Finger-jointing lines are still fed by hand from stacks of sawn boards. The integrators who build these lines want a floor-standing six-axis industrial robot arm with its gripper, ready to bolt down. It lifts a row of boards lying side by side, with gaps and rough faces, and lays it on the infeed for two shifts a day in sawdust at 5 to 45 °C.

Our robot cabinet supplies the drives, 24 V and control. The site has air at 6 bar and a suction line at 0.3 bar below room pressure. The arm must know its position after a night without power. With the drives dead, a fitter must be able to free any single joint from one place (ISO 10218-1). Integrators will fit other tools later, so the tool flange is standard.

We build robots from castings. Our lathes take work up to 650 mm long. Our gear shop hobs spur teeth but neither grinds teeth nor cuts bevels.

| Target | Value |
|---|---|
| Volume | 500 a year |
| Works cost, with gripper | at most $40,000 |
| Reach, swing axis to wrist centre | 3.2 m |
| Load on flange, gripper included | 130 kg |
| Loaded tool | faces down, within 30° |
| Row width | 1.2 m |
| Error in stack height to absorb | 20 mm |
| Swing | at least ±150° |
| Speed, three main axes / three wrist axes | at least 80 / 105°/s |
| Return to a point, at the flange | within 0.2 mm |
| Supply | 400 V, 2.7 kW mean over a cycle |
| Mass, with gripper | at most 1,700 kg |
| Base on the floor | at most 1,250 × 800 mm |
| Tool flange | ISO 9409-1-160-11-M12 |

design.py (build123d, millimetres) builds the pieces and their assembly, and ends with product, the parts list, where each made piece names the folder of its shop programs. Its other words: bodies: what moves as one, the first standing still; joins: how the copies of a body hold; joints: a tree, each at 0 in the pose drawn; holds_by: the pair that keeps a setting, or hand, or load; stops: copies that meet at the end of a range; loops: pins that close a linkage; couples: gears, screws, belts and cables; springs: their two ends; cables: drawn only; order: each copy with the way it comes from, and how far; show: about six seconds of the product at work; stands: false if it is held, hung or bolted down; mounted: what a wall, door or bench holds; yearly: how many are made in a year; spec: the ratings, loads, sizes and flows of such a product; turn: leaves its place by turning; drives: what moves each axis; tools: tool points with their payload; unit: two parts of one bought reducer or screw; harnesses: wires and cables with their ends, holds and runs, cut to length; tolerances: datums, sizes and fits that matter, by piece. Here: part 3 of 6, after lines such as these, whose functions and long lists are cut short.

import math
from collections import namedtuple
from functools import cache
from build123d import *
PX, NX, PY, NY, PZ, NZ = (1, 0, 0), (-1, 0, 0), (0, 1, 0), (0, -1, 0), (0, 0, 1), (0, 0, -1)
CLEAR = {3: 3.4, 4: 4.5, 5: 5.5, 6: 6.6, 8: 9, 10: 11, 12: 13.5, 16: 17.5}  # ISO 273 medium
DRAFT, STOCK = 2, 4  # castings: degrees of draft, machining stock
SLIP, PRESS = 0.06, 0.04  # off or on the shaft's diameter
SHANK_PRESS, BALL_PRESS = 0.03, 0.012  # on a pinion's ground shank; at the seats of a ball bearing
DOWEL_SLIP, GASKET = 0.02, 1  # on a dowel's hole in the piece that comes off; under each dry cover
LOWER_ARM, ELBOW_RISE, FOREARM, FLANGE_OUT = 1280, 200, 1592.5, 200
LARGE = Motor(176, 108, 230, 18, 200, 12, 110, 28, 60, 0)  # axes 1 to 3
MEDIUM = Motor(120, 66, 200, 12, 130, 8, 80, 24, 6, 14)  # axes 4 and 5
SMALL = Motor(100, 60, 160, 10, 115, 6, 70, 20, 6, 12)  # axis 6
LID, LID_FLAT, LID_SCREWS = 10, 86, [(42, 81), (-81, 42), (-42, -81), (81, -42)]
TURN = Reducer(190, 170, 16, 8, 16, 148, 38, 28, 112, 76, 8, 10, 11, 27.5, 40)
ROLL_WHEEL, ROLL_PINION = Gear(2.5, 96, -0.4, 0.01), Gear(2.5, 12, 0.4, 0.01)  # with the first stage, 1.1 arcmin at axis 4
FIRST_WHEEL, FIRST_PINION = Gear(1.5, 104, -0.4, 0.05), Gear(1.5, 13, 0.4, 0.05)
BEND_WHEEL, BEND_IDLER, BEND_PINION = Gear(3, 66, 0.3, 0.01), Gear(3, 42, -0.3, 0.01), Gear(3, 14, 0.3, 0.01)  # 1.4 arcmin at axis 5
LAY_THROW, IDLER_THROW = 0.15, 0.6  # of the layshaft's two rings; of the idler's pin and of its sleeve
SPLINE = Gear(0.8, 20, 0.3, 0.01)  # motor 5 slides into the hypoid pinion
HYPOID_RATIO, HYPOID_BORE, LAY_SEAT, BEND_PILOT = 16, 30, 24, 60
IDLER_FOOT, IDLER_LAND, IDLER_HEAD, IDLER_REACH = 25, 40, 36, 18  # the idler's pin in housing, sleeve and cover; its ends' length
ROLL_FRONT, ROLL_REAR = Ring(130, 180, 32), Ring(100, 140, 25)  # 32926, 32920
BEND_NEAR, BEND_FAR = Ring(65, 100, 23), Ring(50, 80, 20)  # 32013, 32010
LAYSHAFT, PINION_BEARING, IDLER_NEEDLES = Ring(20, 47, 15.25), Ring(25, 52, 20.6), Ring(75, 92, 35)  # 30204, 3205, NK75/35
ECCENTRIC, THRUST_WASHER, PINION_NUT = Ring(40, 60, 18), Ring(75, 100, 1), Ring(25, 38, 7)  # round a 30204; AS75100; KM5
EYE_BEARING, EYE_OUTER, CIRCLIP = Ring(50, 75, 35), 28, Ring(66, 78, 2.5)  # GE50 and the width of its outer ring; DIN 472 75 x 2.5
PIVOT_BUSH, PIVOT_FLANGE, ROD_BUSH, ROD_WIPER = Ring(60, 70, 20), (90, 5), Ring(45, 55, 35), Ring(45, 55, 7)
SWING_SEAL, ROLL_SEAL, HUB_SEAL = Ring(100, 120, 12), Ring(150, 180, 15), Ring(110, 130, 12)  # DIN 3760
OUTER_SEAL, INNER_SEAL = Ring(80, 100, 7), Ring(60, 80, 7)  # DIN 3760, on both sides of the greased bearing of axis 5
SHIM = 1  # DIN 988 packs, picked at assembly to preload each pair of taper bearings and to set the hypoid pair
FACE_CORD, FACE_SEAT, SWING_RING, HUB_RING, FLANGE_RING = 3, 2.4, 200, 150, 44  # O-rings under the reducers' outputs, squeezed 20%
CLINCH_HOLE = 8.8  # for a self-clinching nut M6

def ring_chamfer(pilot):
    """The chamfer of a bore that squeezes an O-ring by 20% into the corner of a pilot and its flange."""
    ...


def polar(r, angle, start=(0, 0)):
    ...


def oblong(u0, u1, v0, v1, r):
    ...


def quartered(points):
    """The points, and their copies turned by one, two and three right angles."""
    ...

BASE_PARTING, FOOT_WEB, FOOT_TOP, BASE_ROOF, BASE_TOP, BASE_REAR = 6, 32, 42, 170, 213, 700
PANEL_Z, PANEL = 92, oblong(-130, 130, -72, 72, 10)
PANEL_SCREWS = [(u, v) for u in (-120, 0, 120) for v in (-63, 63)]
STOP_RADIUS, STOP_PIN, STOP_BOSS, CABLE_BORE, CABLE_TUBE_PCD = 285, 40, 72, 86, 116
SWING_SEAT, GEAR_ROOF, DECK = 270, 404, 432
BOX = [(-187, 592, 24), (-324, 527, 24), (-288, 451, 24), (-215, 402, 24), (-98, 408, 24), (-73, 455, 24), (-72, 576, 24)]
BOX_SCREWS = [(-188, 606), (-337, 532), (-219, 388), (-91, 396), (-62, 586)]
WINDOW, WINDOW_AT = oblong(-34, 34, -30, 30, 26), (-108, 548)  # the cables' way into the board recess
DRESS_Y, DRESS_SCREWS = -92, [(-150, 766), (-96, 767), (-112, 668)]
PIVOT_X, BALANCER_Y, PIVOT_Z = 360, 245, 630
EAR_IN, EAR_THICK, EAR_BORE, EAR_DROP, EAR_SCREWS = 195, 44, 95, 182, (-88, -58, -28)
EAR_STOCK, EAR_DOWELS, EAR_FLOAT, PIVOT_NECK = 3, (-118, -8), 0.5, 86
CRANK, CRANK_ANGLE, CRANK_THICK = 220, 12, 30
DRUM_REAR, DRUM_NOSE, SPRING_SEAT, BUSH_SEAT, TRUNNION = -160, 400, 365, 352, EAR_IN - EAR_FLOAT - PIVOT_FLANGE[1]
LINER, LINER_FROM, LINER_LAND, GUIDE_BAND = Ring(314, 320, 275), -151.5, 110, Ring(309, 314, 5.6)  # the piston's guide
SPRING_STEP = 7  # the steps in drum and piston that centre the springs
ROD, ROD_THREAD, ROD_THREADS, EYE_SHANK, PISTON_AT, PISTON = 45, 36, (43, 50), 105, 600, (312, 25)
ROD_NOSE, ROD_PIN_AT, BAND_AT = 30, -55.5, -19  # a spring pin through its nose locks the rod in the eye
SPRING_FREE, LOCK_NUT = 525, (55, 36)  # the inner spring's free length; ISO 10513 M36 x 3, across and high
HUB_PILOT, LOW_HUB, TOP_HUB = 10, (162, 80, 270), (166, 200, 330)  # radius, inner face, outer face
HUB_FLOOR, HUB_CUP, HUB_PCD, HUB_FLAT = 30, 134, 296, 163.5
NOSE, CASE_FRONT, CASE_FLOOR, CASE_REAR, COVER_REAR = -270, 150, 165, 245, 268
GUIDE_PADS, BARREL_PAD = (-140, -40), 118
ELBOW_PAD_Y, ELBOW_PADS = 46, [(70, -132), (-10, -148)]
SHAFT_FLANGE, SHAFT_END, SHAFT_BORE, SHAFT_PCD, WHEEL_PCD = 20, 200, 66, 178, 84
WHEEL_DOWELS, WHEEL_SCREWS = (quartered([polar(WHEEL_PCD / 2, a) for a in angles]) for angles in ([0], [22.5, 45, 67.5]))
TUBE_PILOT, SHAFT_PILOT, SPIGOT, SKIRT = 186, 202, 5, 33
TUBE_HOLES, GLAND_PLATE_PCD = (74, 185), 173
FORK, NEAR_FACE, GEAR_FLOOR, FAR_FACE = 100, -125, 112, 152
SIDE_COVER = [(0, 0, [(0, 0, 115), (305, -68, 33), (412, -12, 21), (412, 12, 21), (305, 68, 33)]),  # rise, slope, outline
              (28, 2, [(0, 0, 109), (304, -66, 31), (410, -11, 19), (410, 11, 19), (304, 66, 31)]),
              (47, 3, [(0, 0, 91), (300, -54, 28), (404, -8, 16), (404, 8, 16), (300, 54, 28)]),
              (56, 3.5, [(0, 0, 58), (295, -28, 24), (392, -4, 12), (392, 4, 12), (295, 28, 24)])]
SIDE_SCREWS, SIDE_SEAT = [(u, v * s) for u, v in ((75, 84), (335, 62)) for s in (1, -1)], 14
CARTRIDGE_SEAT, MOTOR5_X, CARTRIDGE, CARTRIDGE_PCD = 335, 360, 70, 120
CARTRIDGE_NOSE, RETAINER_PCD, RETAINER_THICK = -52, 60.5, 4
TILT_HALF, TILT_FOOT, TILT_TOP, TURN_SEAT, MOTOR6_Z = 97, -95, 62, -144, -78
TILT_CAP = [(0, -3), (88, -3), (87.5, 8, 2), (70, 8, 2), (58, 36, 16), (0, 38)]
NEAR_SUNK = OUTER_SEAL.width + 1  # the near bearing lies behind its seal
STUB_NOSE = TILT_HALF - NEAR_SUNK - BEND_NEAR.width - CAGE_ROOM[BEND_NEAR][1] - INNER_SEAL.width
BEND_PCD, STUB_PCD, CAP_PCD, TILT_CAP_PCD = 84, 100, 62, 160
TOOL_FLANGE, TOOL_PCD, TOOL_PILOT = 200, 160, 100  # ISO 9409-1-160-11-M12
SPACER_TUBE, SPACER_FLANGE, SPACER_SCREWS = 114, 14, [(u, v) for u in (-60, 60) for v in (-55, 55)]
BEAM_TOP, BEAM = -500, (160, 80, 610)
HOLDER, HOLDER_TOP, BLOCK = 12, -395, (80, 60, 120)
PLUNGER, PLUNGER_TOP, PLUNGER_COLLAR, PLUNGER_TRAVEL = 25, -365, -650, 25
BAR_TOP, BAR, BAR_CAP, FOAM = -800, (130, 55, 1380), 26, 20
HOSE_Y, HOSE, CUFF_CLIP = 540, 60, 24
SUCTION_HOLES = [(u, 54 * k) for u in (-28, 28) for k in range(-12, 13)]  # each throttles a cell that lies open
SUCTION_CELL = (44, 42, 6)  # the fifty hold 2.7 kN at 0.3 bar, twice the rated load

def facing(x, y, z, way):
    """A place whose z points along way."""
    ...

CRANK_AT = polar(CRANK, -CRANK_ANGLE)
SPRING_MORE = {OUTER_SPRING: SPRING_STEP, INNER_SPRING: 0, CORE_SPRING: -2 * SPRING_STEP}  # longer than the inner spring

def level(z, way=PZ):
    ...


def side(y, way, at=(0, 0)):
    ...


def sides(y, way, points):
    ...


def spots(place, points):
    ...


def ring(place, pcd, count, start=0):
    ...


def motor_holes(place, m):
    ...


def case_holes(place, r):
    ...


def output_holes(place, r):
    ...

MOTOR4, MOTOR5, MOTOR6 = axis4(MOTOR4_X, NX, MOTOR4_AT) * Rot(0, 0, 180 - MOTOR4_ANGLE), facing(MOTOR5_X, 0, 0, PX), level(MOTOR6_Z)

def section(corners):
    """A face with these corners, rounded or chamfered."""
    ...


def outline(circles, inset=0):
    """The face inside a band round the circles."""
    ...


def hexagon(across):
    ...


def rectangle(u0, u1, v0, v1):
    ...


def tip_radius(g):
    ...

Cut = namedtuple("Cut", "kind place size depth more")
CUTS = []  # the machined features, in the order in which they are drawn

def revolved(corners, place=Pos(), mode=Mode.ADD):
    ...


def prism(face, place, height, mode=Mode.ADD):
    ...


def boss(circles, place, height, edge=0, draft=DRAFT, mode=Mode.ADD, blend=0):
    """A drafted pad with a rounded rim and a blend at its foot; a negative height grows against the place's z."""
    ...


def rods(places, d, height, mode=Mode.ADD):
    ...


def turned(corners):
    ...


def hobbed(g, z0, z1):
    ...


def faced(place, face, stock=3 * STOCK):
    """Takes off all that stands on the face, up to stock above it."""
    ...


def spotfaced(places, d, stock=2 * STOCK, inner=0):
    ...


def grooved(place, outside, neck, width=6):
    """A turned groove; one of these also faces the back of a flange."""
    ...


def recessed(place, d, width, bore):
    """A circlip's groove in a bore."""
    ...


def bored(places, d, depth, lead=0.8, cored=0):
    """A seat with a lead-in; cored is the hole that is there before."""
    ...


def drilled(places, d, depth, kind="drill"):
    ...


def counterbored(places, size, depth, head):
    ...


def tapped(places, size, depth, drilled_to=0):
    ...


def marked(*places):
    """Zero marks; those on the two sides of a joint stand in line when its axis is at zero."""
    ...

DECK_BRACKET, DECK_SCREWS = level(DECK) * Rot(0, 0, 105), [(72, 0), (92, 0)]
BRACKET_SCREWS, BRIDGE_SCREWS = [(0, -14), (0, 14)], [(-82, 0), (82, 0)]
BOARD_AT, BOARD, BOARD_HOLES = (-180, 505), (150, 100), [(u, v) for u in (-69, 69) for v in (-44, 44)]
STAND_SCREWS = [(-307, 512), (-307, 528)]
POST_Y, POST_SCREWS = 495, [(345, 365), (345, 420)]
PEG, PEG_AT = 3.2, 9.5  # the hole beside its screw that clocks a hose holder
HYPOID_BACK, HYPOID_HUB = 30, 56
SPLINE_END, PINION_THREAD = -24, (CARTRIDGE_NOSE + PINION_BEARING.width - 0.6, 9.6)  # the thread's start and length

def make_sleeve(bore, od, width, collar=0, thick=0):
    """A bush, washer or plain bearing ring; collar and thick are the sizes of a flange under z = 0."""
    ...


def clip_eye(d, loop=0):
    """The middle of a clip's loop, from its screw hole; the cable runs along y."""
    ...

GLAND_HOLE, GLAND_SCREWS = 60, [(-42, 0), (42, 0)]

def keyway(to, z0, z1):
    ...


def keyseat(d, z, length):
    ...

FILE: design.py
def make_cable_tube():
    top, outside = DECK - BASE_ROOF + 2, (SWING_SEAL.bore - SLIP) / 2
    with BuildPart() as tube:
        turned([(CABLE_BORE / 2, -5, -2), (64, -5, -0.5), (64, 0), (outside, 0), (outside, top, -1.5), (CABLE_BORE / 2, top, -2)])
        drilled(ring(level(-5, NZ), CABLE_TUBE_PCD, 4, 45), CLEAR[6], 6)
    return tube.part


def make_stop_pin():
    with BuildPart() as pin:
        turned([(0, -38), ((STOP_PIN - SLIP) / 2, -38, -1), ((STOP_PIN - SLIP) / 2, 0), (22, 0), (22, 60, -2), (0, 60)])
    return pin.part


def make_pivot_pin():
    """The dog point of a set screw stands in its groove."""
    end = EAR_IN + EAR_THICK - TRUNNION + PIVOT_BUSH.width - 0.5
    with BuildPart() as pin:
        turned([(0, 0), ((EAR_BORE - SLIP) / 2, 0, -1.5), ((EAR_BORE - SLIP) / 2, EAR_THICK, -1),
                ((PIVOT_BUSH.bore - SLIP) / 2, EAR_THICK), ((PIVOT_BUSH.bore - SLIP) / 2, end, -1.5), (0, end)])
        grooved(level(EAR_THICK / 2 - 3.6), EAR_BORE + 1, PIVOT_NECK, 7.2)
    return pin.part


EYE_HALF, EYE_WASHER, CRANK_INSIDE = EYE_BEARING.width / 2, (37, 60, 5), LOW_HUB[2] - BALANCER_Y
CRANK_OUTSIDE, CRANK_PIN_THREAD, EYE_SHOULDER = CRANK_INSIDE + CRANK_THICK, LOCK_NUT[1] + 4, 56
CRANK_PIN_END = CRANK_OUTSIDE + EYE_WASHER[2] + LOCK_NUT[1] + 3


def make_crank_pin():
    """Drawn at the eye's middle; it slides in, and its nut clamps the crank, the spacer and the bearing's inner ring against its head."""
    head, journal = -EYE_HALF - 18, (EYE_BEARING.bore - SLIP / 2) / 2
    with BuildPart() as pin:
        turned([(0, head), (31, head, -1), (31, -EYE_HALF - 2), (EYE_SHOULDER / 2, -EYE_HALF), (journal, -EYE_HALF),
                (journal, CRANK_OUTSIDE - 2, -1), (ROD_THREAD / 2, CRANK_OUTSIDE - 2), (ROD_THREAD / 2, CRANK_PIN_END, -2),
                (0, CRANK_PIN_END)])
        for angle in (0, 180):  # flats for a spanner of 55
            faced(level(head + 12, NZ) * Rot(0, 0, angle), rectangle(27.5, 47.5, -28, 28), 12)
    return pin.part


def make_eye_spacer():
    bore = EYE_BEARING.bore / 2 + 0.1
    with BuildPart() as spacer:
        turned([(bore, EYE_HALF, -0.3), (EYE_SHOULDER / 2, EYE_HALF), (32, EYE_HALF + 2), (32, CRANK_INSIDE, -0.3), (bore, CRANK_INSIDE, -0.3)])
    return spacer.part


def make_piston_rod():
    """Drawn at the eye's middle; both ends are M36."""
    with BuildPart() as rod:
        turned([(0, -PISTON_AT - PISTON[1] - LOCK_NUT[1] - 2), (ROD_THREAD / 2, -PISTON_AT - PISTON[1] - LOCK_NUT[1] - 2, -2),
                (ROD_THREAD / 2, -PISTON_AT), ((ROD - SLIP) / 2, -PISTON_AT, -0.5),
                ((ROD - SLIP) / 2, -EYE_SHANK, -1), (ROD_THREAD / 2, -EYE_SHANK), (ROD_THREAD / 2, 44 - EYE_SHANK, -2),
                (ROD_NOSE / 2, 44 - EYE_SHANK), (ROD_NOSE / 2, 56 - EYE_SHANK, -1), (0, 56 - EYE_SHANK)])
        drilled([side(ROD_NOSE / 2, PY, (0, ROD_PIN_AT))], 6, ROD_NOSE + 1)
    return rod.part


def make_piston():
    bore, (outer, inner, core) = ROD_THREAD / 2 + 0.1, (outside / 2 - wire - 1.5 for outside, wire, _ in SPRING_MORE)
    with BuildPart() as piston:
        turned([(bore, -PISTON[1], -1), (PISTON[0] / 2, -PISTON[1], -2), (PISTON[0] / 2, -SPRING_STEP, -2), (outer, -SPRING_STEP),
                (outer, 0, -1), (inner, 0),
                (inner, SPRING_STEP, -1), (core, SPRING_STEP), (core, 2 * SPRING_STEP, -1), (ROD / 2 + 1, 2 * SPRING_STEP, -1),
                (ROD / 2 + 1, 0), (bore, 0, -0.5)])
        grooved(level(BAND_AT), PISTON[0] + 1, GUIDE_BAND.bore - 0.2)
    return piston.part


def make_drum_liner():
    return make_sleeve(*LINER)


@cache
def eye_skin():
    with BuildPart() as skin:
        for way in (1, -1):
            boss([(0, 0, 55), (-50, -72, -22), (-20, 5.5 - EYE_SHANK, 8), (20, 5.5 - EYE_SHANK, 8), (50, -72, -22)],
                 side(0, NY), way * 22, 5)
        revolved([(0, -EYE_SHANK - 5.5), (23.5, -EYE_SHANK - 3.5), (23.5, -62, 6), (18, -48), (0, -48)])
    return skin.part


def make_rod_eye():
    with BuildPart() as eye:
        add(eye_skin())
        bored([side(22, PY)], EYE_BEARING.housing, 22 + EYE_OUTER / 2)
        bored([side(-EYE_OUTER / 2, PY)], 68, 22.5 - EYE_OUTER / 2, 0)
        recessed(side(EYE_OUTER / 2, PY), CIRCLIP.od, 2.65, EYE_BEARING.od)
        spotfaced([level(-EYE_SHANK, NZ)], 80, 7)
        drilled([level(-EYE_SHANK, NZ)], 37, 8)
        tapped([level(-EYE_SHANK, NZ)], ROD_THREAD, 48)
        drilled([side(24, PY, (0, ROD_PIN_AT))], 6, 49)
    return eye.part


WHEEL_TEETH, WHEEL_WEB = (190, 232), 214


def make_roll_wheel():
    tip, hub = tip_radius(ROLL_WHEEL), (ROLL_REAR.shaft + SLIP) / 2
    with BuildPart() as wheel:
        turned([(hub, CASE_FLOOR + SHIM, -ring_chamfer(ROLL_REAR.bore)), (55, CASE_FLOOR + SHIM), (55, WHEEL_TEETH[0]), (tip, WHEEL_TEETH[0]),
                (tip, WHEEL_TEETH[1]), (HUB_SEAL.bore / 2, WHEEL_TEETH[1]),
                (HUB_SEAL.bore / 2, COVER_REAR, -1.5), (49.5, COVER_REAR, -1.5), (49.5, WHEEL_WEB), (SHAFT_BORE / 2, WHEEL_WEB, -1),
                (SHAFT_BORE / 2, SHAFT_END), (hub, SHAFT_END)])
        drilled(spots(level(WHEEL_WEB), WHEEL_SCREWS), CLEAR[8], 15)
        drilled(spots(level(WHEEL_WEB), WHEEL_DOWELS), 8 + DOWEL_SLIP, 15, "ream")
        hobbed(ROLL_WHEEL, *WHEEL_TEETH)
    return wheel.part


def make_roll_layshaft():
    tip, journal = tip_radius(ROLL_PINION), LAYSHAFT.shaft / 2
    with BuildPart() as shaft:
        turned([(0, CASE_FLOOR - 14), (journal, CASE_FLOOR - 14, -1), (journal, CASE_FLOOR),
                ((LAY_SEAT + PRESS) / 2, CASE_FLOOR, -0.5), ((LAY_SEAT + PRESS) / 2, 186), (tip, 186), (tip, 236), (12.5, 236),
                (12.5, CASE_REAR - SHIM), (journal, CASE_REAR - SHIM), (journal, CASE_REAR + 14, -1), (0, CASE_REAR + 14)])
        keyseat(LAY_SEAT, 176, 18)
        hobbed(ROLL_PINION, 186, 236)
    return shaft.part


def make_eccentric_ring():
    """Both rings are turned alike with a pin spanner until the roll wheel runs without play, and set with retaining compound."""
    bore, outside, width = ECCENTRIC.bore / 2, (ECCENTRIC.od - SLIP / 2) / 2, ECCENTRIC.width
    with BuildPart() as ring_:
        turned([(bore, 0, -0.3), (outside, 0, -0.8), (outside, width, -0.3), (bore, width)])
        bored([Pos(LAY_THROW, 0, width)], LAYSHAFT.housing, LAYSHAFT.width, 0.3, ECCENTRIC.bore)
        drilled(ring(level(width), (ECCENTRIC.od + LAYSHAFT.od) / 2, 2, 90), 3, 4)
    return ring_.part


def make_first_wheel():
    with BuildPart() as wheel:
        turned([(LAY_SEAT / 2, 168, -0.8), (tip_radius(FIRST_WHEEL), 168), (tip_radius(FIRST_WHEEL), 186),
                (LAY_SEAT / 2, 186, -0.8)])
        hobbed(FIRST_WHEEL, 168, 186)
        keyway(15.3, 168, 186)
    return wheel.part


def make_first_pinion():
    """Drawn at its motor's flange."""
    tip, shank = tip_radius(FIRST_PINION), (MEDIUM.socket + SHANK_PRESS) / 2
    with BuildPart() as pinion:
        turned([(0, -48), (tip, -48), (tip, -26), (8, -26), (8, -MEDIUM.reach), (shank, -MEDIUM.reach), (shank, 20, -0.8), (0, 20)])
        hobbed(FIRST_PINION, -48, -26)
    return pinion.part


def make_motor_spline():
    """Drawn at its motor's flange."""
    tip, shank = tip_radius(SPLINE), (MEDIUM.socket + SHANK_PRESS) / 2
    with BuildPart() as spline:
        turned([(0, SPLINE_END), (tip, SPLINE_END), (tip, -MEDIUM.reach), (shank, -MEDIUM.reach), (shank, 20, -0.8), (0, 20)])
        hobbed(SPLINE, SPLINE_END, -MEDIUM.reach)
    return spline.part


BEND_TEETH = (116, 148)


def make_bend_wheel():
    # Its hub and its screws are set with sealant, which is left undrawn
    tip, stub = tip_radius(BEND_WHEEL), BEND_FAR.shaft / 2
    with BuildPart() as wheel:
        turned([(0, TILT_HALF - 4), ((BEND_PILOT - SLIP) / 2, TILT_HALF - 4, -0.8), ((BEND_PILOT - SLIP) / 2, TILT_HALF),
                (HUB_SEAL.bore / 2, TILT_HALF, -1.5), (HUB_SEAL.bore / 2, BEND_TEETH[0]), (tip, BEND_TEETH[0]),
                (tip, BEND_TEETH[1]), (30, BEND_TEETH[1]), (30, FAR_FACE - SHIM), (stub, FAR_FACE - SHIM),
                (stub, FAR_FACE + 18, -1), (0, FAR_FACE + 18)])
        counterbored(ring(level(BEND_TEETH[1]), BEND_PCD, 8, 22.5), 10, 52, 11)
        drilled(ring(level(TILT_HALF, NZ), BEND_PCD, 4), 12 + DOWEL_SLIP, 17, "ream")
        hobbed(BEND_WHEEL, *BEND_TEETH)
    return wheel.part


def make_bend_idler():
    bore, tip, hub = IDLER_NEEDLES.housing / 2, tip_radius(BEND_IDLER), THRUST_WASHER.od / 2 + 2
    near, far = GEAR_FLOOR + THRUST_WASHER.width + 0.15, FAR_FACE - THRUST_WASHER.width - 0.15
    first, last = BEND_TEETH[0] - 1, BEND_TEETH[1] + 1
    with BuildPart() as idler:
        turned([(bore, near, -0.5), (hub, near), (hub, first), (tip, first), (tip, last), (hub, last), (hub, far), (bore, far, -0.5)])
        hobbed(BEND_IDLER, first, last)
    return idler.part


IDLER_COLLAR = GEAR_FLOOR + 5


def make_idler_pin():
    """Its land is eccentric, as is the sleeve's bore: turned against each other, they shift the idler until both its meshes close.
    A screw through the cover then draws the pin's collar against the sleeve, and the sleeve against the cover."""
    foot, head, land = (IDLER_FOOT - SLIP / 3) / 2, (IDLER_HEAD - SLIP / 3) / 2, IDLER_LAND / 2 + 1
    with BuildPart() as pin:
        turned([(0, GEAR_FLOOR - IDLER_REACH), (foot, GEAR_FLOOR - IDLER_REACH, -0.8), (foot, GEAR_FLOOR), (26, GEAR_FLOOR),
                (26, IDLER_COLLAR), (land, IDLER_COLLAR), (land, FAR_FACE - 1), (head, FAR_FACE - 1),
                (head, FAR_FACE + IDLER_REACH, -0.8), (0, FAR_FACE + IDLER_REACH)])
        spotfaced([Pos(IDLER_THROW, 0, IDLER_COLLAR)], IDLER_LAND + 42, FAR_FACE - IDLER_COLLAR, IDLER_LAND - SLIP / 3)
        tapped([level(FAR_FACE + IDLER_REACH)], 12, 20)
        drilled(ring(level(FAR_FACE + IDLER_REACH), 25, 2, 90), 4, 5)
    return pin.part


def make_idler_sleeve():
    """The needles' inner race."""
    race_, start = IDLER_NEEDLES.bore / 2 - 0.01, GEAR_FLOOR + 0.2
    with BuildPart() as sleeve:
        turned([(28, start), (race_, start, -0.3), (race_, FAR_FACE, -0.3), (18, FAR_FACE), (18, IDLER_COLLAR), (28, IDLER_COLLAR)])
        bored([Pos(IDLER_THROW, 0, FAR_FACE)], IDLER_LAND, FAR_FACE - IDLER_COLLAR + 0.5, cored=36)
        drilled(ring(level(FAR_FACE), 58, 2, 90), 4, 5)
    return sleeve.part


CROSS_NEAR = NEAR_FACE + 6


def make_cross_shaft():
    tip, journal, shoulder = tip_radius(BEND_PINION), LAYSHAFT.shaft / 2, CROSS_NEAR + LAYSHAFT.width + SHIM
    with BuildPart() as shaft:
        turned([(0, CROSS_NEAR + 1), (journal, CROSS_NEAR + 1, -1), (journal, shoulder), (14, shoulder, -0.5), (14, 14),
                ((HYPOID_BORE + PRESS) / 2, 16), ((HYPOID_BORE + PRESS) / 2, HYPOID_HUB), (17.5, HYPOID_HUB),
                (17.5, BEND_TEETH[0] - 1),
                (tip, BEND_TEETH[0] - 1), (tip, BEND_TEETH[1] + 1), (13, BEND_TEETH[1] + 1), (13, FAR_FACE - SHIM),
                (journal, FAR_FACE - SHIM), (journal, FAR_FACE + 14, -1), (0, FAR_FACE + 14)])
        keyseat(HYPOID_BORE, 36, 32)
        hobbed(BEND_PINION, BEND_TEETH[0] - 1, BEND_TEETH[1] + 1)
    return shaft.part


def make_bearing_cap():
    with BuildPart() as cap:
        turned([(0, -3), (19, -3), (19, -6), ((LAYSHAFT.housing - SLIP) / 2, -6, -0.5), ((LAYSHAFT.housing - SLIP) / 2, 0), (38, 0),
                (38, 5, -1), (0, 5)])
        drilled(ring(level(5), CAP_PCD, 3, 90), CLEAR[5], 6)
    return cap.part


def make_pinion_cartridge():
    """Drawn at its motor's flange."""
    seat, nose, bore = CARTRIDGE_SEAT - MOTOR5_X, CARTRIDGE_NOSE, (PINION_BEARING.od - BALL_PRESS) / 2
    with BuildPart() as cartridge:
        turned([(bore, nose, -0.8), ((CARTRIDGE - SLIP) / 2, nose, -1), ((CARTRIDGE - SLIP) / 2, seat), (78, seat, -1), (78, 0, -1),
                (MEDIUM.pilot / 2, 0, -ring_chamfer(MEDIUM.pilot)), (MEDIUM.pilot / 2, -8),
                (23, -8), (23, nose + PINION_BEARING.width), (bore, nose + PINION_BEARING.width)])
        counterbored(ring(level(0), CARTRIDGE_PCD, 4), 8, 26, 9)
        tapped(motor_holes(level(0), MEDIUM), 8, 16)
        tapped(ring(level(nose, NZ), RETAINER_PCD, 4, 45), 4, 10)
    return cartridge.part


def make_bearing_retainer():
    with BuildPart() as retainer:
        with BuildSketch(mode=Mode.PRIVATE) as blank:
            Circle(CARTRIDGE / 2 - 0.3)
            pierced([(0, 0)], PINION_BEARING.od - 6)
            with PolarLocations(RETAINER_PCD / 2, 4, 45):
                Circle(CLEAR[4] / 2, mode=Mode.SUBTRACT)
        folded(blank.face(), RETAINER_THICK)
    return retainer.part


def make_bend_stub():
    """The hollow journal of axis 5, with a track for each seal; drawn at the fork's outer face."""
    seat, pilot = NEAR_FACE + TILT_HALF - NEAR_SUNK, (OUTER_SEAL.bore - SLIP) / 2
    end, nose = NEAR_FACE + STUB_NOSE, INNER_SEAL.bore / 2
    with BuildPart() as stub:
        turned([(26, end, -1.5), (nose, end, -1), (nose, seat - BEND_NEAR.width), (BEND_NEAR.shaft / 2, seat - BEND_NEAR.width, -1),
                (BEND_NEAR.shaft / 2, seat), (pilot, seat, -1), (pilot, 0), (59, 0), (59, 8, -1), (26, 8, -5)])
        drilled(ring(level(8), STUB_PCD, 6, 30), CLEAR[8], 9)
    return stub.part

TURN_FILLER = facing(-TURN.od / 2, 0, -103, NX)


def make_turn_gear_housing():
    with BuildPart() as housing:
        turned([(TURN.body / 2, TURN_SEAT, -ring_chamfer(TURN.body)), (TURN.od / 2, TURN_SEAT, -1), (TURN.od / 2, TILT_FOOT, -1),
                ((150 - SLIP) / 2, TILT_FOOT), ((150 - SLIP) / 2, MOTOR6_Z, -1),
                (SMALL.pilot / 2, MOTOR6_Z, -ring_chamfer(SMALL.pilot)), (SMALL.pilot / 2, -92), (68, -92), (68, -104),
                (TURN.body / 2, -104)])
        drilled(case_holes(level(TURN_SEAT, NZ), TURN), CLEAR[8], 50)
        tapped(motor_holes(MOTOR6, SMALL), 6, 7)
        tapped([TURN_FILLER], 10, 24)
        marked(side(-TURN.od / 2, NY, (0, TURN_SEAT + 16)))
    return housing.part


def make_tool_flange():
    """Drawn at the tool face; ISO 9409-1-160-11-M12."""
    carrier = FLANGE_OUT + TURN_SEAT - TURN.out
    with BuildPart() as flange:
        turned([(0, 8), (TOOL_PILOT / 2, 8), (TOOL_PILOT / 2, 0, -0.8), (TOOL_FLANGE / 2, 0, -1), (TOOL_FLANGE / 2, carrier + 3,
                -1), (TURN.carrier / 2, carrier + 3, -0.5), (TURN.carrier / 2, carrier), (FLANGE_RING / 2 + FACE_CORD, carrier),
                (FLANGE_RING / 2 + FACE_CORD, carrier - FACE_SEAT), (0, carrier - FACE_SEAT)])
        counterbored(output_holes(level(8, NZ), TURN), 10, 21, 10)
        tapped(ring(level(0, NZ), TOOL_PCD, 12)[1:], 12, 20)
        drilled(ring(level(0, NZ), TOOL_PCD, 1), 12, 16, "ream")
        marked(side(-TOOL_FLANGE / 2, NY, (0, 3.5)))
    return flange.part


def make_hub_cover():
    with BuildPart() as cover:
        with BuildSketch(mode=Mode.PRIVATE) as blank:
            Circle(TOP_HUB[0] - 8)
            pierced([(0, 0)], GLAND_HOLE)
            with PolarLocations(HUB_PCD / 2, 6):
                Circle(CLEAR[6] / 2, mode=Mode.SUBTRACT)
        folded(blank.face(), 5)
        drilled(spots(level(5), GLAND_SCREWS), CLINCH_HOLE, 6)
    return cover.part


CRANK_PLATE = [(0, 0, LOW_HUB[0] + 4), (*CRANK_AT, 56)]
CRANK_HOLES = quartered([(85, 85)])  # hold the plate on the machine's table


def make_balancer_crank():
    # Bolted to the lower arm, which with a cast-on crank would not fit the largest table
    outer = level(0, NZ)
    with BuildPart() as crank:
        folded(outline(CRANK_PLATE), CRANK_THICK)
        drilled(spots(outer, CRANK_HOLES), CLEAR[6], CRANK_THICK + 1)
        bored([outer], GLAND_HOLE, CRANK_THICK + 0.5)
        bored([Pos(*CRANK_AT) * outer], EYE_BEARING.bore, CRANK_THICK + 0.5)
        drilled(ring(outer, HUB_PCD, 12, 15), CLEAR[12], CRANK_THICK + 1)
        tapped(spots(outer, GLAND_SCREWS), 6, 12)
    return crank.part


LID_OUTLINE = quartered([(LARGE.side / 2 - 6, v * (LID_FLAT / 2 + 1), 6) for v in (-1, 1)])


@cache
def lid_skin():
    with BuildPart() as skin:
        boss(LID_OUTLINE, level(-2), LID + 2, 3)
    return skin.part


def make_motor_lid():
    with BuildPart() as lid:
        add(lid_skin())
        spotfaced([level(0, NZ)], 210, STOCK)
        counterbored(spots(level(LID), LID_SCREWS), 5, LID + 1, 5)
    return lid.part


# ======== Sheet metal
Fold = namedtuple("Fold", "start end angle")  # a bend line of the blank; what lies to its left is folded up


def folded(blank, thickness, folds=()):
    """Bends a flat blank along each line in turn, the outermost first, with a radius of one thickness."""
    with BuildPart(mode=Mode.PRIVATE) as flat:
        extrude(blank, thickness, dir=PZ)
    part = flat.part
    for start, end, angle in folds:
        along = (Vector(*end) - Vector(*start)).normalized()
        left = Vector(*PZ).cross(along)
        half = left * math.radians(abs(angle)) * 1.38 * thickness / 2
        near, far = Plane(Vector(*start) - half, z_dir=left), Plane(Vector(*start) + half, z_dir=left)
        stays, flap = part.split(near, Keep.BOTTOM), part.split(far, Keep.TOP)
        hinge = Axis(near.origin + Vector(0, 0, 2 * thickness if angle > 0 else -thickness), along * math.copysign(1, angle))
        bend = [Solid.revolve(f, abs(angle), hinge) for f in stays.faces() if abs(near.to_local_coords(f.center()).Z) < 1e-4]
        part = stays.fuse(*bend, flap.translate(-2 * half).rotate(hinge, abs(angle)))
    add(part)
    CUTS.append(Cut("sheet", Pos(), thickness, folds, blank))


def pierced(points, d):
    with Locations(*points):
        Circle(d / 2, mode=Mode.SUBTRACT)


POWER_INLET, INLET_SCREWS = (-35, 0), [(u, v) for u in (-51.5, 51.5) for v in (-16, 16)]  # housing size 16B
SIGNAL_INLETS, AIR_INLET = [(48, -20), (48, 28)], (86, 22)  # for the serial link and for the tool
PANEL_THICK, SIGNAL_SCREWS = 4, quartered([(11.45, 11.45)])  # shell size 14


def make_connector_plate():
    with BuildPart() as plate:
        with BuildSketch(mode=Mode.PRIVATE) as blank:
            add(outline(PANEL))
            pierced(PANEL_SCREWS, CLEAR[6])
            pierced([*SIGNAL_INLETS, AIR_INLET], 20.5)
            with Locations(POWER_INLET):
                RectangleRounded(86, 35, 3, mode=Mode.SUBTRACT)
        folded(blank.face(), PANEL_THICK)
        tapped(spots(Pos(*POWER_INLET, PANEL_THICK), INLET_SCREWS), 4, 6)
        tapped([p for at in SIGNAL_INLETS for p in spots(Pos(*at, PANEL_THICK), SIGNAL_SCREWS)], 3, 6)
    return plate.part


BUTTONS_AT, BUTTONS = (-226, 512), [(u, v) for v in (13, -13) for u in (-36, 0, 36)]
BUTTON_PLATE, GUARD_SCREWS, GUARD_BAR = (138, 52, 22), [(-60, 0), (60, 0)], (100, 8, 16)
BATTERY_AT, BATTERY_SCREWS = (-180, 440), [(-52, 24), (50, 24), (0, -27)]
BATTERY_PLATE, BATTERY_WINDOW = (120, 68, 7), (88, 40, 4)


def make_board_cover():
    with BuildPart() as cover:
        with BuildSketch(mode=Mode.PRIVATE) as blank:
            add(outline(BOX))
            pierced(BOX_SCREWS, CLEAR[6])
            with Locations(BUTTONS_AT):
                RectangleRounded(100, 44, 12, mode=Mode.SUBTRACT)
            with Locations(BATTERY_AT):
                RectangleRounded(*BATTERY_WINDOW, mode=Mode.SUBTRACT)
        folded(blank.face(), 3)
        tapped(spots(Pos(*BUTTONS_AT, 3), GUARD_SCREWS) + spots(Pos(*BATTERY_AT, 3), BATTERY_SCREWS), 3, 5)
    return cover.part


def make_button_plate():
    with BuildPart() as plate:
        with BuildSketch(mode=Mode.PRIVATE) as blank:
            RectangleRounded(*BUTTON_PLATE)
            pierced(BUTTONS, 15)
            pierced(GUARD_SCREWS, CLEAR[3])
        folded(blank.face(), 2)
    return plate.part


def make_battery_lid():
    with BuildPart() as lid:
        with BuildSketch(mode=Mode.PRIVATE) as blank:
            RectangleRounded(*BATTERY_PLATE)
            pierced(BATTERY_SCREWS, CLEAR[3])
        folded(blank.face(), 3)
    return lid.part


SETBACK = {t: 2 * t - math.radians(90) * 1.38 * t / 2 for t in (2, 3, 4, 5)}  # from a bend line to the outside of a square bend
BRIDGE_HEIGHT = 22
TRUNK, WRIST_TRUNK, MOTOR_LEADS = 18, 12, 10  # the bundles' diameters
AXIS_CLIP = facing(clip_eye(TRUNK).position.X, -clip_eye(TRUNK).position.Z, 42, PY) * Rot(0, 0, 180)


def make_deck_bracket():
    """Holds the harness's clip on axis 1, over the cable tube"""
    line = AXIS_CLIP.position.Y - 4 + SETBACK[4]
    upright = [(u, line + SETBACK[4] - height, 4) for u, height in ((62, 18), (10, 30), (10, 54), (70, 54), (102, 20))]
    with BuildPart() as bracket:
        folded(section([(102, 12, 4), (62, 12, 4), *upright]), 4, [Fold((102, line), (62, line), 90)])
        drilled(spots(level(0, NZ), DECK_SCREWS), CLEAR[6], 5)
        drilled([AXIS_CLIP], CLINCH_HOLE, 5)
    return bracket.part


def make_button_guard():
    """A bar between the two rows of buttons, drawn with its top on z = 0 to 2."""
    length, width, height = GUARD_BAR
    inner = length / 2 - SETBACK[2]
    outer = inner + height + 2 - 2 * SETBACK[2]
    foot = outer + GUARD_SCREWS[1][0] - length / 2 + 2 - SETBACK[2]
    with BuildPart() as guard:
        with BuildSketch(mode=Mode.PRIVATE) as blank:
            RectangleRounded(2 * foot + 12, width, 2)
            pierced([(-foot, 0), (foot, 0)], CLEAR[3])
        folded(blank.face(), 2, [Fold((s * u, s * width / 2), (s * u, -s * width / 2), angle)
                                 for u, angle in ((outer, 90), (inner, -90)) for s in (1, -1)])
    return guard.part


def make_gland_bridge():
    """A hat section, drawn with its top on z = 0 to 3."""
    inner = 68 - SETBACK[3]
    outer = inner + BRIDGE_HEIGHT + 3 - 2 * SETBACK[3]
    foot = outer + BRIDGE_SCREWS[1][0] - 65 - SETBACK[3]
    with BuildPart() as bridge:
        with BuildSketch(mode=Mode.PRIVATE) as blank:
            RectangleRounded(2 * foot + 20, 84, 5)
            pierced([(0, 0)], GLAND_HOLE)
            pierced([(-foot, 0), (foot, 0)], 7)
        folded(blank.face(), 3, [Fold((s * u, s * 42), (s * u, -s * 42), angle) for u, angle in ((outer, 90), (inner, -90))
                                 for s in (1, -1)])
        drilled(spots(level(3), GLAND_SCREWS), CLINCH_HOLE, 4)
    return bridge.part


def make_gland_plate():
    """Screwed to the spigot of the forearm tube."""
    with BuildPart() as plate:
        with BuildSketch(mode=Mode.PRIVATE) as blank:
            Circle(TUBE_PILOT / 2 - 0.5)
            with PolarLocations(GLAND_PLATE_PCD / 2, 4, 45):
                Circle(CLEAR[4] / 2, mode=Mode.SUBTRACT)
            pierced([(0, 0)], GLAND_HOLE)
        folded(blank.face(), 3)
        drilled(spots(level(3), GLAND_SCREWS), CLINCH_HOLE, 4)
    return plate.part


BRAKE_BOARD, BRAKE_HOLES, STAND_HEIGHT = (118, 70), [(u, v) for u in (-54, 54) for v in (-30, 30)], 149


def make_board_stand():
    """A Z section from the recess's floor to the brake release board, drawn with its shelf on z = 0 to 3."""
    edge = 70
    inner = edge - SETBACK[3]
    outer = inner + STAND_HEIGHT + 3 - 2 * SETBACK[3]
    foot = outer + BUTTONS_AT[0] - STAND_SCREWS[0][0] - edge + 3 - SETBACK[3]
    with BuildPart() as stand:
        with BuildSketch(mode=Mode.PRIVATE) as blank:
            add(section([(62, -38, 4), (62, 38, 4), (-62, 38, 4), (-62, 24), (-foot - 8, 24, 4), (-foot - 8, -8, 4), (-62, -8),
                         (-62, -38, 4)]))
            RectangleRounded(92, 48, 8, mode=Mode.SUBTRACT)
        folded(blank.face(), 3, [Fold((-u, -8), (-u, 24), angle) for u, angle in ((outer, 90), (inner, -90))])
        tapped(spots(level(3), BRAKE_HOLES), 3, 5)
        drilled([facing(u - BUTTONS_AT[0], v - BUTTONS_AT[1], -STAND_HEIGHT, NZ) for u, v in STAND_SCREWS], CLEAR[6], 4)
    return stand.part


# ======== Gaskets
def make_cover_gasket():
    with BuildPart() as gasket:
        with BuildSketch(mode=Mode.PRIVATE) as blank:
            add(outline(BOX))
            add(outline(BOX, 19), mode=Mode.SUBTRACT)
            pierced(BOX_SCREWS, CLEAR[6])
        folded(blank.face(), GASKET)
    return gasket.part


def make_button_membrane():
    """The brake buttons are pressed through it."""
    with BuildPart() as membrane:
        with BuildSketch(mode=Mode.PRIVATE) as blank:
            RectangleRounded(*BUTTON_PLATE)
            pierced(GUARD_SCREWS, CLEAR[3])
        folded(blank.face(), GASKET)
    return membrane.part


def make_battery_gasket():
    with BuildPart() as gasket:
        with BuildSketch(mode=Mode.PRIVATE) as blank:
            RectangleRounded(*BATTERY_PLATE)
            RectangleRounded(*BATTERY_WINDOW, mode=Mode.SUBTRACT)
            pierced(BATTERY_SCREWS, CLEAR[3])
        folded(blank.face(), GASKET)
    return gasket.part


def make_lid_gasket():
    with BuildPart() as gasket:
        with BuildSketch(mode=Mode.PRIVATE) as blank:
            add(outline(LID_OUTLINE))
            Circle(LARGE.side / 2 - 12, mode=Mode.SUBTRACT)
            pierced(LID_SCREWS, CLEAR[5])
        folded(blank.face(), GASKET)
    return gasket.part


def make_side_gasket():
    with BuildPart() as gasket:
        with BuildSketch(mode=Mode.PRIVATE) as opening:
            add(outline(SIDE_COVER[0][2], 9))
            for u, v in SIDE_SCREWS:
                add(outline([(u, v, 10), (u, 1.5 * v, 10)]), mode=Mode.SUBTRACT)
        with BuildSketch(mode=Mode.PRIVATE) as blank:
            add(outline(SIDE_COVER[0][2]))
            add(opening.sketch, mode=Mode.SUBTRACT)
            pierced(SIDE_SCREWS, CLEAR[6])
        folded(blank.face(), GASKET)
    return gasket.part


def make_cap_gasket():
    with BuildPart() as gasket:
        with BuildSketch(mode=Mode.PRIVATE) as blank:
            Circle(TILT_CAP[1][0])
            Circle(TILT_CAP_PCD / 2 - 9, mode=Mode.SUBTRACT)
            pierced(quartered([polar(TILT_CAP_PCD / 2, 45)]), CLEAR[6])
        folded(blank.face(), GASKET)
    return gasket.part


GROMMET, GROMMET_EYE = 20, (-10, 0)


def make_window_grommet():
    """Closed-cell foam round the cables that enter the board recess."""
    with BuildPart() as grommet:
        with BuildSketch(mode=Mode.PRIVATE) as blank:
            add(outline(WINDOW))
            pierced([GROMMET_EYE], TRUNK)
        folded(blank.face(), GROMMET)
    return grommet.part


# ======== Boards and connectors
def bare_board(size, holes):
    with BuildPart() as board:
        with BuildSketch():
            Rectangle(*size)
            pierced(holes, 3.2)
        extrude(amount=1.6)
    return board.part


def make_measurement_board():
    return bare_board(BOARD, BOARD_HOLES)


def make_brake_board():
    return bare_board(BRAKE_BOARD, BRAKE_HOLES)


def make_standoff():
    with BuildPart() as standoff:
        prism(hexagon(5.5), level(0), 10)
        rods([level(0)], 3, -6)
        rods([level(10)], 3, -7, Mode.SUBTRACT)
    return standoff.part


def make_battery():
    with BuildPart() as battery:
        with BuildSketch(Plane.YZ):
            RectangleRounded(34, 34, 12)
        extrude(amount=33, both=True)
    return battery.part


INLET_FLANGE, INSERT = oblong(-56.5, 56.5, -21.7, 21.7, 4), oblong(-42, 42, -17, 17, 3)


def make_panel_socket():
    """A heavy-duty bulkhead housing with its insert, on z = 0."""
    with BuildPart() as socket:
        prism(outline(INLET_FLANGE), level(0), 4)
        prism(outline(oblong(-46.5, 46.5, -21, 21, 5)), level(4), 25)
        prism(outline(INSERT), level(0), -12)
        prism(outline(INSERT), level(29), -12, Mode.SUBTRACT)
        rods(spots(level(0), INLET_SCREWS), CLEAR[4], 4, Mode.SUBTRACT)
    return socket.part


HOOD_RIM, HOOD, SOCKET_COLLAR = oblong(-46.5, 46.5, -21.5, 21.5, 10), 70, 14  # housing size 16B
SOCKET_SCREWS = [(u, v) for u in (-52.5, 52.5) for v in (-22.5, 22.5)]


def make_hood():
    """With the two levers that draw it onto its socket's gasket."""
    with BuildPart() as hood:
        boss(HOOD_RIM, level(0), HOOD, 6)
        prism(outline(INSERT), level(0), -12)
        prism(hexagon(34), level(HOOD), 12)
        rods([level(HOOD + 12)], 28, 12)
        for end in (Rot(0, 0, 0), Rot(0, 0, 180)):
            for y in (-21.8, 23.8):
                prism(outline([(25, -5, 4), (50, 24, 4), (25, 12, 5)]), end * side(y, NY), 2)
            rods([end * p for p in sides(23, NY, [(25, 12), (50, 24)])], 6, 46)
    return hood.part


def make_signal_inlet():
    with BuildPart() as inlet:
        prism(outline(oblong(-14.3, 14.3, -14.3, 14.3, 2.5)), level(0), 2)
        revolved([(0, -12), (10, -12), (10, 2), (11.1, 2), (11.1, 13.5), (9.5, 13.5), (9.5, 3), (0, 3)])
        rods(spots(level(0), SIGNAL_SCREWS), 3.2, 2, Mode.SUBTRACT)
    return inlet.part


# ======== Dress pack
DRESS_FOLD, DRESS_KINK, DRESS_SHELF = -52, 12, 822
DRESS_WING = Pos(DRESS_FOLD - 0.58, 0, -4) * Rot(0, DRESS_KINK, 0)
DRESS_CLIP = DRESS_WING * facing(160, DRESS_SHELF + SETBACK[4], 34, PY) * Rot(0, 0, 58)
WING_SCREWS = spots(DRESS_WING * level(8), [(32, 751), (32, 769)])  # for a further clip


def make_shoulder_bracket():
    with BuildPart() as bracket:
        with BuildSketch(mode=Mode.PRIVATE) as blank:
            add(section([(-168, 780, 6), (-118, 644, 8), (-60, 688, 6), (-44, 688, 6), (36, 746, 20), (128, 762, 6), (128, 862, 6),
                         (-14, 862, 6), (-14, 804, 4)]))
            pierced(DRESS_SCREWS, CLEAR[10])
        folded(blank.face(), 4, [Fold((-14, DRESS_SHELF), (128, DRESS_SHELF), 90),
                                 Fold((DRESS_FOLD, 800), (DRESS_FOLD, 686), -DRESS_KINK)])
        drilled([DRESS_CLIP], CLINCH_HOLE, 5)
        tapped(WING_SCREWS, 6, 6)
    return bracket.part


POST_TOP, POST_LINE = 905, 400
POST_HOLDER = (358, 520)  # for the suction hose
POST_SEAT = facing(POST_LINE + SETBACK[5], POST_TOP, -45, PX)


def make_rear_post():
    with BuildPart() as post:
        with BuildSketch(mode=Mode.PRIVATE) as blank:
            add(section([(322, 345, 6), (POST_LINE + 34, 345, 6), (POST_LINE + 34, 760, 20), (POST_LINE + 90, 840, 10),
                         (POST_LINE + 90, 940, 10), (350, 940, 10), (322, 830, 20)]))
            pierced(POST_SCREWS, CLEAR[10])
            pierced([POST_HOLDER], CLEAR[8])
        folded(blank.face(), 5, [Fold((POST_LINE, 940), (POST_LINE, 345), -90)])
        drilled([POST_SEAT], CLINCH_HOLE, 6)
        drilled([Pos(*polar(PEG_AT, 90, POST_HOLDER), 5)], PEG, 6)
    return post.part


ELBOW_WALL, ELBOW_SOCKET, ELBOW_UNION = -108, (-195, 50), (-150, 104)  # the upright's outer face; places on it, down and out


def on_elbow_wall(at, way):
    return facing(ELBOW_WALL + 4 * (way is PX), *at, way)


def make_elbow_bracket():
    line = ELBOW_WALL + SETBACK[4]
    flat = lambda at: (line - at[1] + SETBACK[4], at[0])
    with BuildPart() as bracket:
        with BuildSketch(mode=Mode.PRIVATE) as blank:
            add(section([(88, -112, 8), (line - 20, -112, 6), (line - 40, -62, 6), (line - 125, -62, 8), (line - 125, -225, 10),
                         (line - 60, -275, 10), (line - 14, -300), (-58, -300, 8),
                         (-25, -225, 20), (88, -168, 8)]))
            pierced(ELBOW_PADS, CLEAR[10])
            pierced([flat(ELBOW_UNION)], 20.5)
            with Locations(flat(ELBOW_SOCKET)):
                add(outline(HOOD_RIM, -0.5), rotation=90, mode=Mode.SUBTRACT)
        folded(blank.face(), 4, [Fold((line, -300), (line, -112), 90)])
        tapped(spots(on_elbow_wall(ELBOW_SOCKET, PX), SOCKET_SCREWS), 4, 6)
    return bracket.part


def make_surface_socket():
    """A heavy-duty housing with a cable gland, behind the upright; its collar passes through."""
    with BuildPart() as socket:
        prism(outline(oblong(-58.5, 58.5, -28.5, 28.5, 6)), level(0), 4)
        prism(outline(HOOD_RIM), level(0), -SOCKET_COLLAR)
        boss(HOOD_RIM, level(4), 78, 5)
        prism(hexagon(34), level(82), 12)
        rods([level(94)], 28, 12)
        prism(outline(INSERT), level(-SOCKET_COLLAR), 12, Mode.SUBTRACT)
        rods(spots(level(0), SOCKET_SCREWS), CLEAR[4], 4, Mode.SUBTRACT)
    return socket.part


def make_bulkhead_union():
    with BuildPart() as union:
        revolved([(0, -32), (10, -32, -1), (10, 34, -1), (0, 34)])
        prism(hexagon(27), level(0), 9)
        rods([level(-32)], 5, 66, Mode.SUBTRACT)
    return union.part


def make_nut(size, across, height):
    with BuildPart() as nut:
        with BuildSketch():
            RegularPolygon(across / 2, 6, major_radius=False)
            Circle(size / 2, mode=Mode.SUBTRACT)
        extrude(amount=height)
    return nut.part


GUIDE, GUIDE_FLOOR, GUIDE_ENDS, CONDUIT, HOLDER_EYE = (104, 135, 110), 378, (-850, -10), 56, 75  # width, near and far wall; ends along the forearm
GUIDE_HOLDER, GUIDE_HOSE_HOLDERS = -828, [(-270, 90), (-780, 40)]


def make_hose_guide():
    line = GUIDE[0] / 2 - SETBACK[3]
    near, far = (line + wall - SETBACK[3] for wall in GUIDE[1:])
    with BuildPart() as guide:
        with BuildSketch(mode=Mode.PRIVATE) as blank:
            add(outline(oblong(*GUIDE_ENDS, -near, far, 25)))
            pierced([(x + u, v) for x in GUIDE_PADS for u, v in BRACKET_SCREWS], CLEAR[6])
            holders = [(GUIDE_HOLDER, 0), *[(x, line + z - SETBACK[3]) for x, z in GUIDE_HOSE_HOLDERS]]
            pierced(holders, CLEAR[8])
            pierced([(u + PEG_AT, v) for u, v in holders], PEG)
        folded(blank.face(), 3, [Fold((GUIDE_ENDS[0], line), (GUIDE_ENDS[1], line), 90),
                                 Fold((GUIDE_ENDS[1], -line), (GUIDE_ENDS[0], -line), 90)])
    return guide.part


GUIDE_POST = (25, 50, GUIDE_FLOOR - ELBOW_RISE - BARREL_PAD)


def make_guide_post():
    with BuildPart() as post:
        Box(*GUIDE_POST, align=(Align.CENTER, Align.CENTER, Align.MIN))
        drilled(spots(level(GUIDE_POST[2]), BRACKET_SCREWS), CLEAR[6], GUIDE_POST[2] + 1)
    return post.part


def make_hose_holder(d):
    """A hinged ring on a foot, screwed down from inside; the hose runs along x."""
    with BuildPart() as holder:
        boss(oblong(-18, 18, -22, 22, 8), level(0), HOLDER_EYE - d / 2 - 2)
        revolved([(d / 2, -18, 4), (d / 2 + 12, -18, 3), (d / 2 + 12, 18, 3), (d / 2, 18, 4)], facing(0, 0, HOLDER_EYE, PX))
        rods([Pos(PEG_AT, 0)], PEG - 0.3, -2.5)
        rods([level(0)], CLEAR[8], 6, Mode.SUBTRACT)
        rods([level(6)], 15, 2 * HOLDER_EYE, Mode.SUBTRACT)
    return holder.part


COUPLING_PORTS = spots(level(40), [(-13, 0), (13, 0)])


def make_conduit_coupling():
    """The end of the ready-made wrist conduit, with a port for air and one for the tool's cable."""
    with BuildPart() as coupling:
        revolved([(0, -50), (33, -50, 4), (33, -18), (CONDUIT / 2, -18), (CONDUIT / 2, 24, 3), (0, 24)])
        rods(COUPLING_PORTS, 21, -17)
    return coupling.part


CLAMP, CLAMP_LUG, CLAMP_ARM, CLAMP_STUD, CLAMP_ANGLE = (232, 20), 140, 110, 23, -8
CLAMP_ARM_SEAT = facing(0, CLAMP_LUG, CLAMP[1] / 2, PY)


def make_flange_clamp():
    with BuildPart() as clamp:
        with BuildSketch(mode=Mode.PRIVATE) as blank:
            Circle(CLAMP[0] / 2)
            RectangleRounded(40, 2 * CLAMP_LUG, 4)
            Circle(TOOL_FLANGE / 2, mode=Mode.SUBTRACT)
            with Locations((0, -CLAMP_LUG)):
                Rectangle(8, 100, mode=Mode.SUBTRACT)
        folded(blank.face(), CLAMP[1])
        drilled([facing(-20, 13 - CLAMP_LUG, CLAMP[1] / 2, NX)], CLEAR[8], 17)
        tapped([facing(20, 13 - CLAMP_LUG, CLAMP[1] / 2, PX)], 8, 19)
        drilled([CLAMP_ARM_SEAT], 12.5, 5)
        tapped([CLAMP_ARM_SEAT], 12, CLAMP_STUD + 3)
    return clamp.part


def make_clamp_arm():
    with BuildPart() as arm:
        turned([(0, -CLAMP_STUD), (6, -CLAMP_STUD, -1), (6, 0), (14, 0, -3), (14, CLAMP_ARM, -0.5), (0, CLAMP_ARM)])
        tapped([level(CLAMP_ARM)], 8, 16)
        drilled([Pos(0, PEG_AT, CLAMP_ARM)], PEG, 4)
    return arm.part


# ======== Gripper
SPACER = -BEAM_TOP - FLANGE_OUT


@cache
def spacer_skin():
    r, edge = SPACER_TUBE / 2, TOOL_FLANGE / 2
    with BuildPart() as skin:
        revolved([(0, -14.5), (edge, -1), (edge, SPACER_FLANGE + 1), (r, SPACER_FLANGE + 6.8, 6),
                  (r, SPACER - SPACER_FLANGE - 6.8, 6),
                  (edge, SPACER - SPACER_FLANGE - 1), (edge, SPACER + 2), (0, SPACER + 16)])
    return skin.part


@cache
def spacer_core():
    with BuildPart() as core:
        revolved([(0, -72), (64, -60), (64, -STOCK), (48, -STOCK), (48, SPACER - 30), (40, SPACER - 12), (40, SPACER + 60),
                  (0, SPACER + 68)])
    return core.part


def make_gripper_spacer():
    with BuildPart() as spacer:
        add(spacer_skin())
        add(spacer_core(), mode=Mode.SUBTRACT)
        spotfaced([level(0, NZ), level(SPACER + SPIGOT)], 206, 9, 72)
        spotfaced([level(SPACER)], 206, SPIGOT + 1, TOOL_PILOT - SLIP)
        for seat in (level(SPACER_FLANGE + 6, NZ), level(SPACER - SPACER_FLANGE - 6)):
            grooved(seat, 206, 130)
        drilled(ring(level(SPACER), TOOL_PCD, 12)[1:], CLEAR[12], SPACER_FLANGE + 1)
        drilled(ring(level(SPACER), TOOL_PCD, 1), 12.2, SPACER_FLANGE + 1)
        drilled(spots(level(0, NZ), SPACER_SCREWS), CLEAR[8], SPACER_FLANGE + 1)
    return spacer.part


T_SLOT = [(-4, 1), (-4, -4), (-10, -4), (-10, -7), (-5, -12), (5, -12), (10, -7), (10, -4), (4, -4), (4, 1)]  # slot 8 of the 40 series
BEAM_PORTS = [(u, v) for u in (-60, -20, 20, 60) for v in (-20, 20)]
HOLDER_SCREWS = [(u, v) for u, v in BEAM_PORTS if abs(u) == 60]


def t_slots(places):
    add([p * section([(u, v, 0.5) for u, v in T_SLOT]) for p in places], mode=Mode.SUBTRACT)


@cache
def beam_section():
    w, h, _ = BEAM
    with BuildSketch() as profile:
        RectangleRounded(w, h, 4)
        t_slots([Rot(0, 0, a) * Pos(u, h / 2) for a in (0, 180) for u in (-60, -20, 20, 60)] + [Rot(0, 0, a) * Pos(u, w / 2)
                for a in (90, 270) for u in (-20, 20)])
        pierced(BEAM_PORTS, 6.8)
        RectangleRounded(128, 26, 3, mode=Mode.SUBTRACT)
        with GridLocations(40, 53, 3, 2):
            RectangleRounded(14, 21, 2, mode=Mode.SUBTRACT)
    return profile.face()


def make_gripper_beam():
    with BuildPart() as beam:
        extrude(beam_section(), BEAM[2] / 2, both=True)
        tapped(spots(level(BEAM[2] / 2), HOLDER_SCREWS) + spots(level(-BEAM[2] / 2, NZ), HOLDER_SCREWS), 8, 22)
    return beam.part


BAR_PORTS = [(u, v) for u in (-57, 57) for v in (-20, 20)]


@cache
def bar_section():
    w, h, _ = BAR
    with BuildSketch() as profile:
        RectangleRounded(w, h, 3)
        t_slots([Pos(u, h / 2) for u in (-40, 40)] + [Rot(0, 0, a) * Pos(0, w / 2) for a in (90, 270)])
        pierced(BAR_PORTS, 5)
        add(section([(-50, -23.5, 3), (50, -23.5, 3), (50, 12, 3), (27, 12, 3), (27, 22.5, 3), (-27, 22.5, 3), (-27, 12, 3),
                     (-50, 12, 3)]), mode=Mode.SUBTRACT)
    return profile.face()


SPIGOT_SEAT, SPIGOT_SCREWS = facing(0, BAR[1] / 2, -HOSE_Y, PY), [(0, -38), (0, 38)]
BAR_TAPS = [facing(0, BAR[1] / 2, z, PY) for z in (-455, 260)]  # for the blow-off air and the vacuum switch


def make_suction_bar():
    with BuildPart() as bar:
        extrude(bar_section(), BAR[2] / 2, both=True)
        drilled(sides(-BAR[1] / 2, NY, SUCTION_HOLES), 3, 5)
        drilled(spots(SPIGOT_SEAT, quartered([(10, 10)])), 18, 6)
        tapped(spots(SPIGOT_SEAT, SPIGOT_SCREWS), 5, 7)
        tapped(BAR_TAPS, 10, 8)
        tapped(spots(level(BAR[2] / 2), BAR_PORTS) + spots(level(-BAR[2] / 2, NZ), BAR_PORTS), 6, 16)
    return bar.part


def make_bar_cap():
    # It and the hose spigot are set on flange sealant, which is left undrawn
    with BuildPart() as cap:
        with BuildSketch():
            RectangleRounded(BAR[0], BAR[1], 3)
        extrude(amount=BAR_CAP)
        counterbored(spots(level(BAR_CAP), BAR_PORTS), 6, BAR_CAP + 1, 8)
    return cap.part


def make_foam_mat():
    with BuildPart() as mat:
        with BuildSketch(mode=Mode.PRIVATE) as blank:
            RectangleRounded(BAR[0], BAR[2] + 2 * BAR_CAP, 4)
            with Locations(*SUCTION_HOLES):
                RectangleRounded(*SUCTION_CELL, mode=Mode.SUBTRACT)
        folded(blank.face(), FOAM)
    return mat.part


def make_hose_spigot():
    with BuildPart() as spigot:
        turned([(24.5, 0), (44, 0), (44, 6, -1), (HOSE / 2 - 2, 6), (HOSE / 2 - 2, 50, -1), (24.5, 50)])
        grooved(level(CUFF_CLIP), HOSE, HOSE - 6, 12)
        drilled(spots(level(6), SPIGOT_SCREWS), CLEAR[5], 7)
    return spigot.part


def make_hose_cuff():
    """The suction hose's end; its clip squeezes it into the spigot's groove."""
    with BuildPart() as cuff:
        revolved([(HOSE / 2 - 2, 14), (HOSE / 2 + 2, 14), (HOSE / 2 + 2, 50, 2), (HOSE / 2 - 2, 50)])
        add(Pos(0, 0, CUFF_CLIP) * make_sleeve(HOSE, HOSE + 6, 12))
        rods([facing(HOSE / 2 + 6, -12, CUFF_CLIP + 6, PY)], 10, 24)
    return cuff.part


BEAM_MID = BEAM_TOP - BEAM[1] / 2
BLOCK_FOOT = BEAM_TOP - BEAM[1]
BLOCK_SCREWS = [(u, v) for u in (-28, 28) for v in (20, 100)]
SENSOR_SCREWS, SENSOR_SEAT = [(u, HOLDER_TOP - 12) for u in (-22, 22)], facing(-38, PLUNGER_TOP + 15, BLOCK[1] / 2, NX)


def make_plunger_holder():
    with BuildPart() as holder:
        with BuildSketch(mode=Mode.PRIVATE) as blank:
            add(section([(-76, BLOCK_FOOT, 6), (76, BLOCK_FOOT, 6), (76, BEAM_TOP + 20, 20), (45, HOLDER_TOP, 10),
                         (-45, HOLDER_TOP, 10), (-76, BEAM_TOP + 20, 20)]))
        folded(blank.face(), HOLDER)
        drilled(spots(Pos(0, BEAM_MID, HOLDER), HOLDER_SCREWS), CLEAR[8], HOLDER + 1)
        tapped(spots(Pos(0, BLOCK_FOOT, HOLDER), BLOCK_SCREWS), 8, HOLDER + 3)
        tapped(spots(level(HOLDER), SENSOR_SCREWS), 6, HOLDER + 3)
    return holder.part
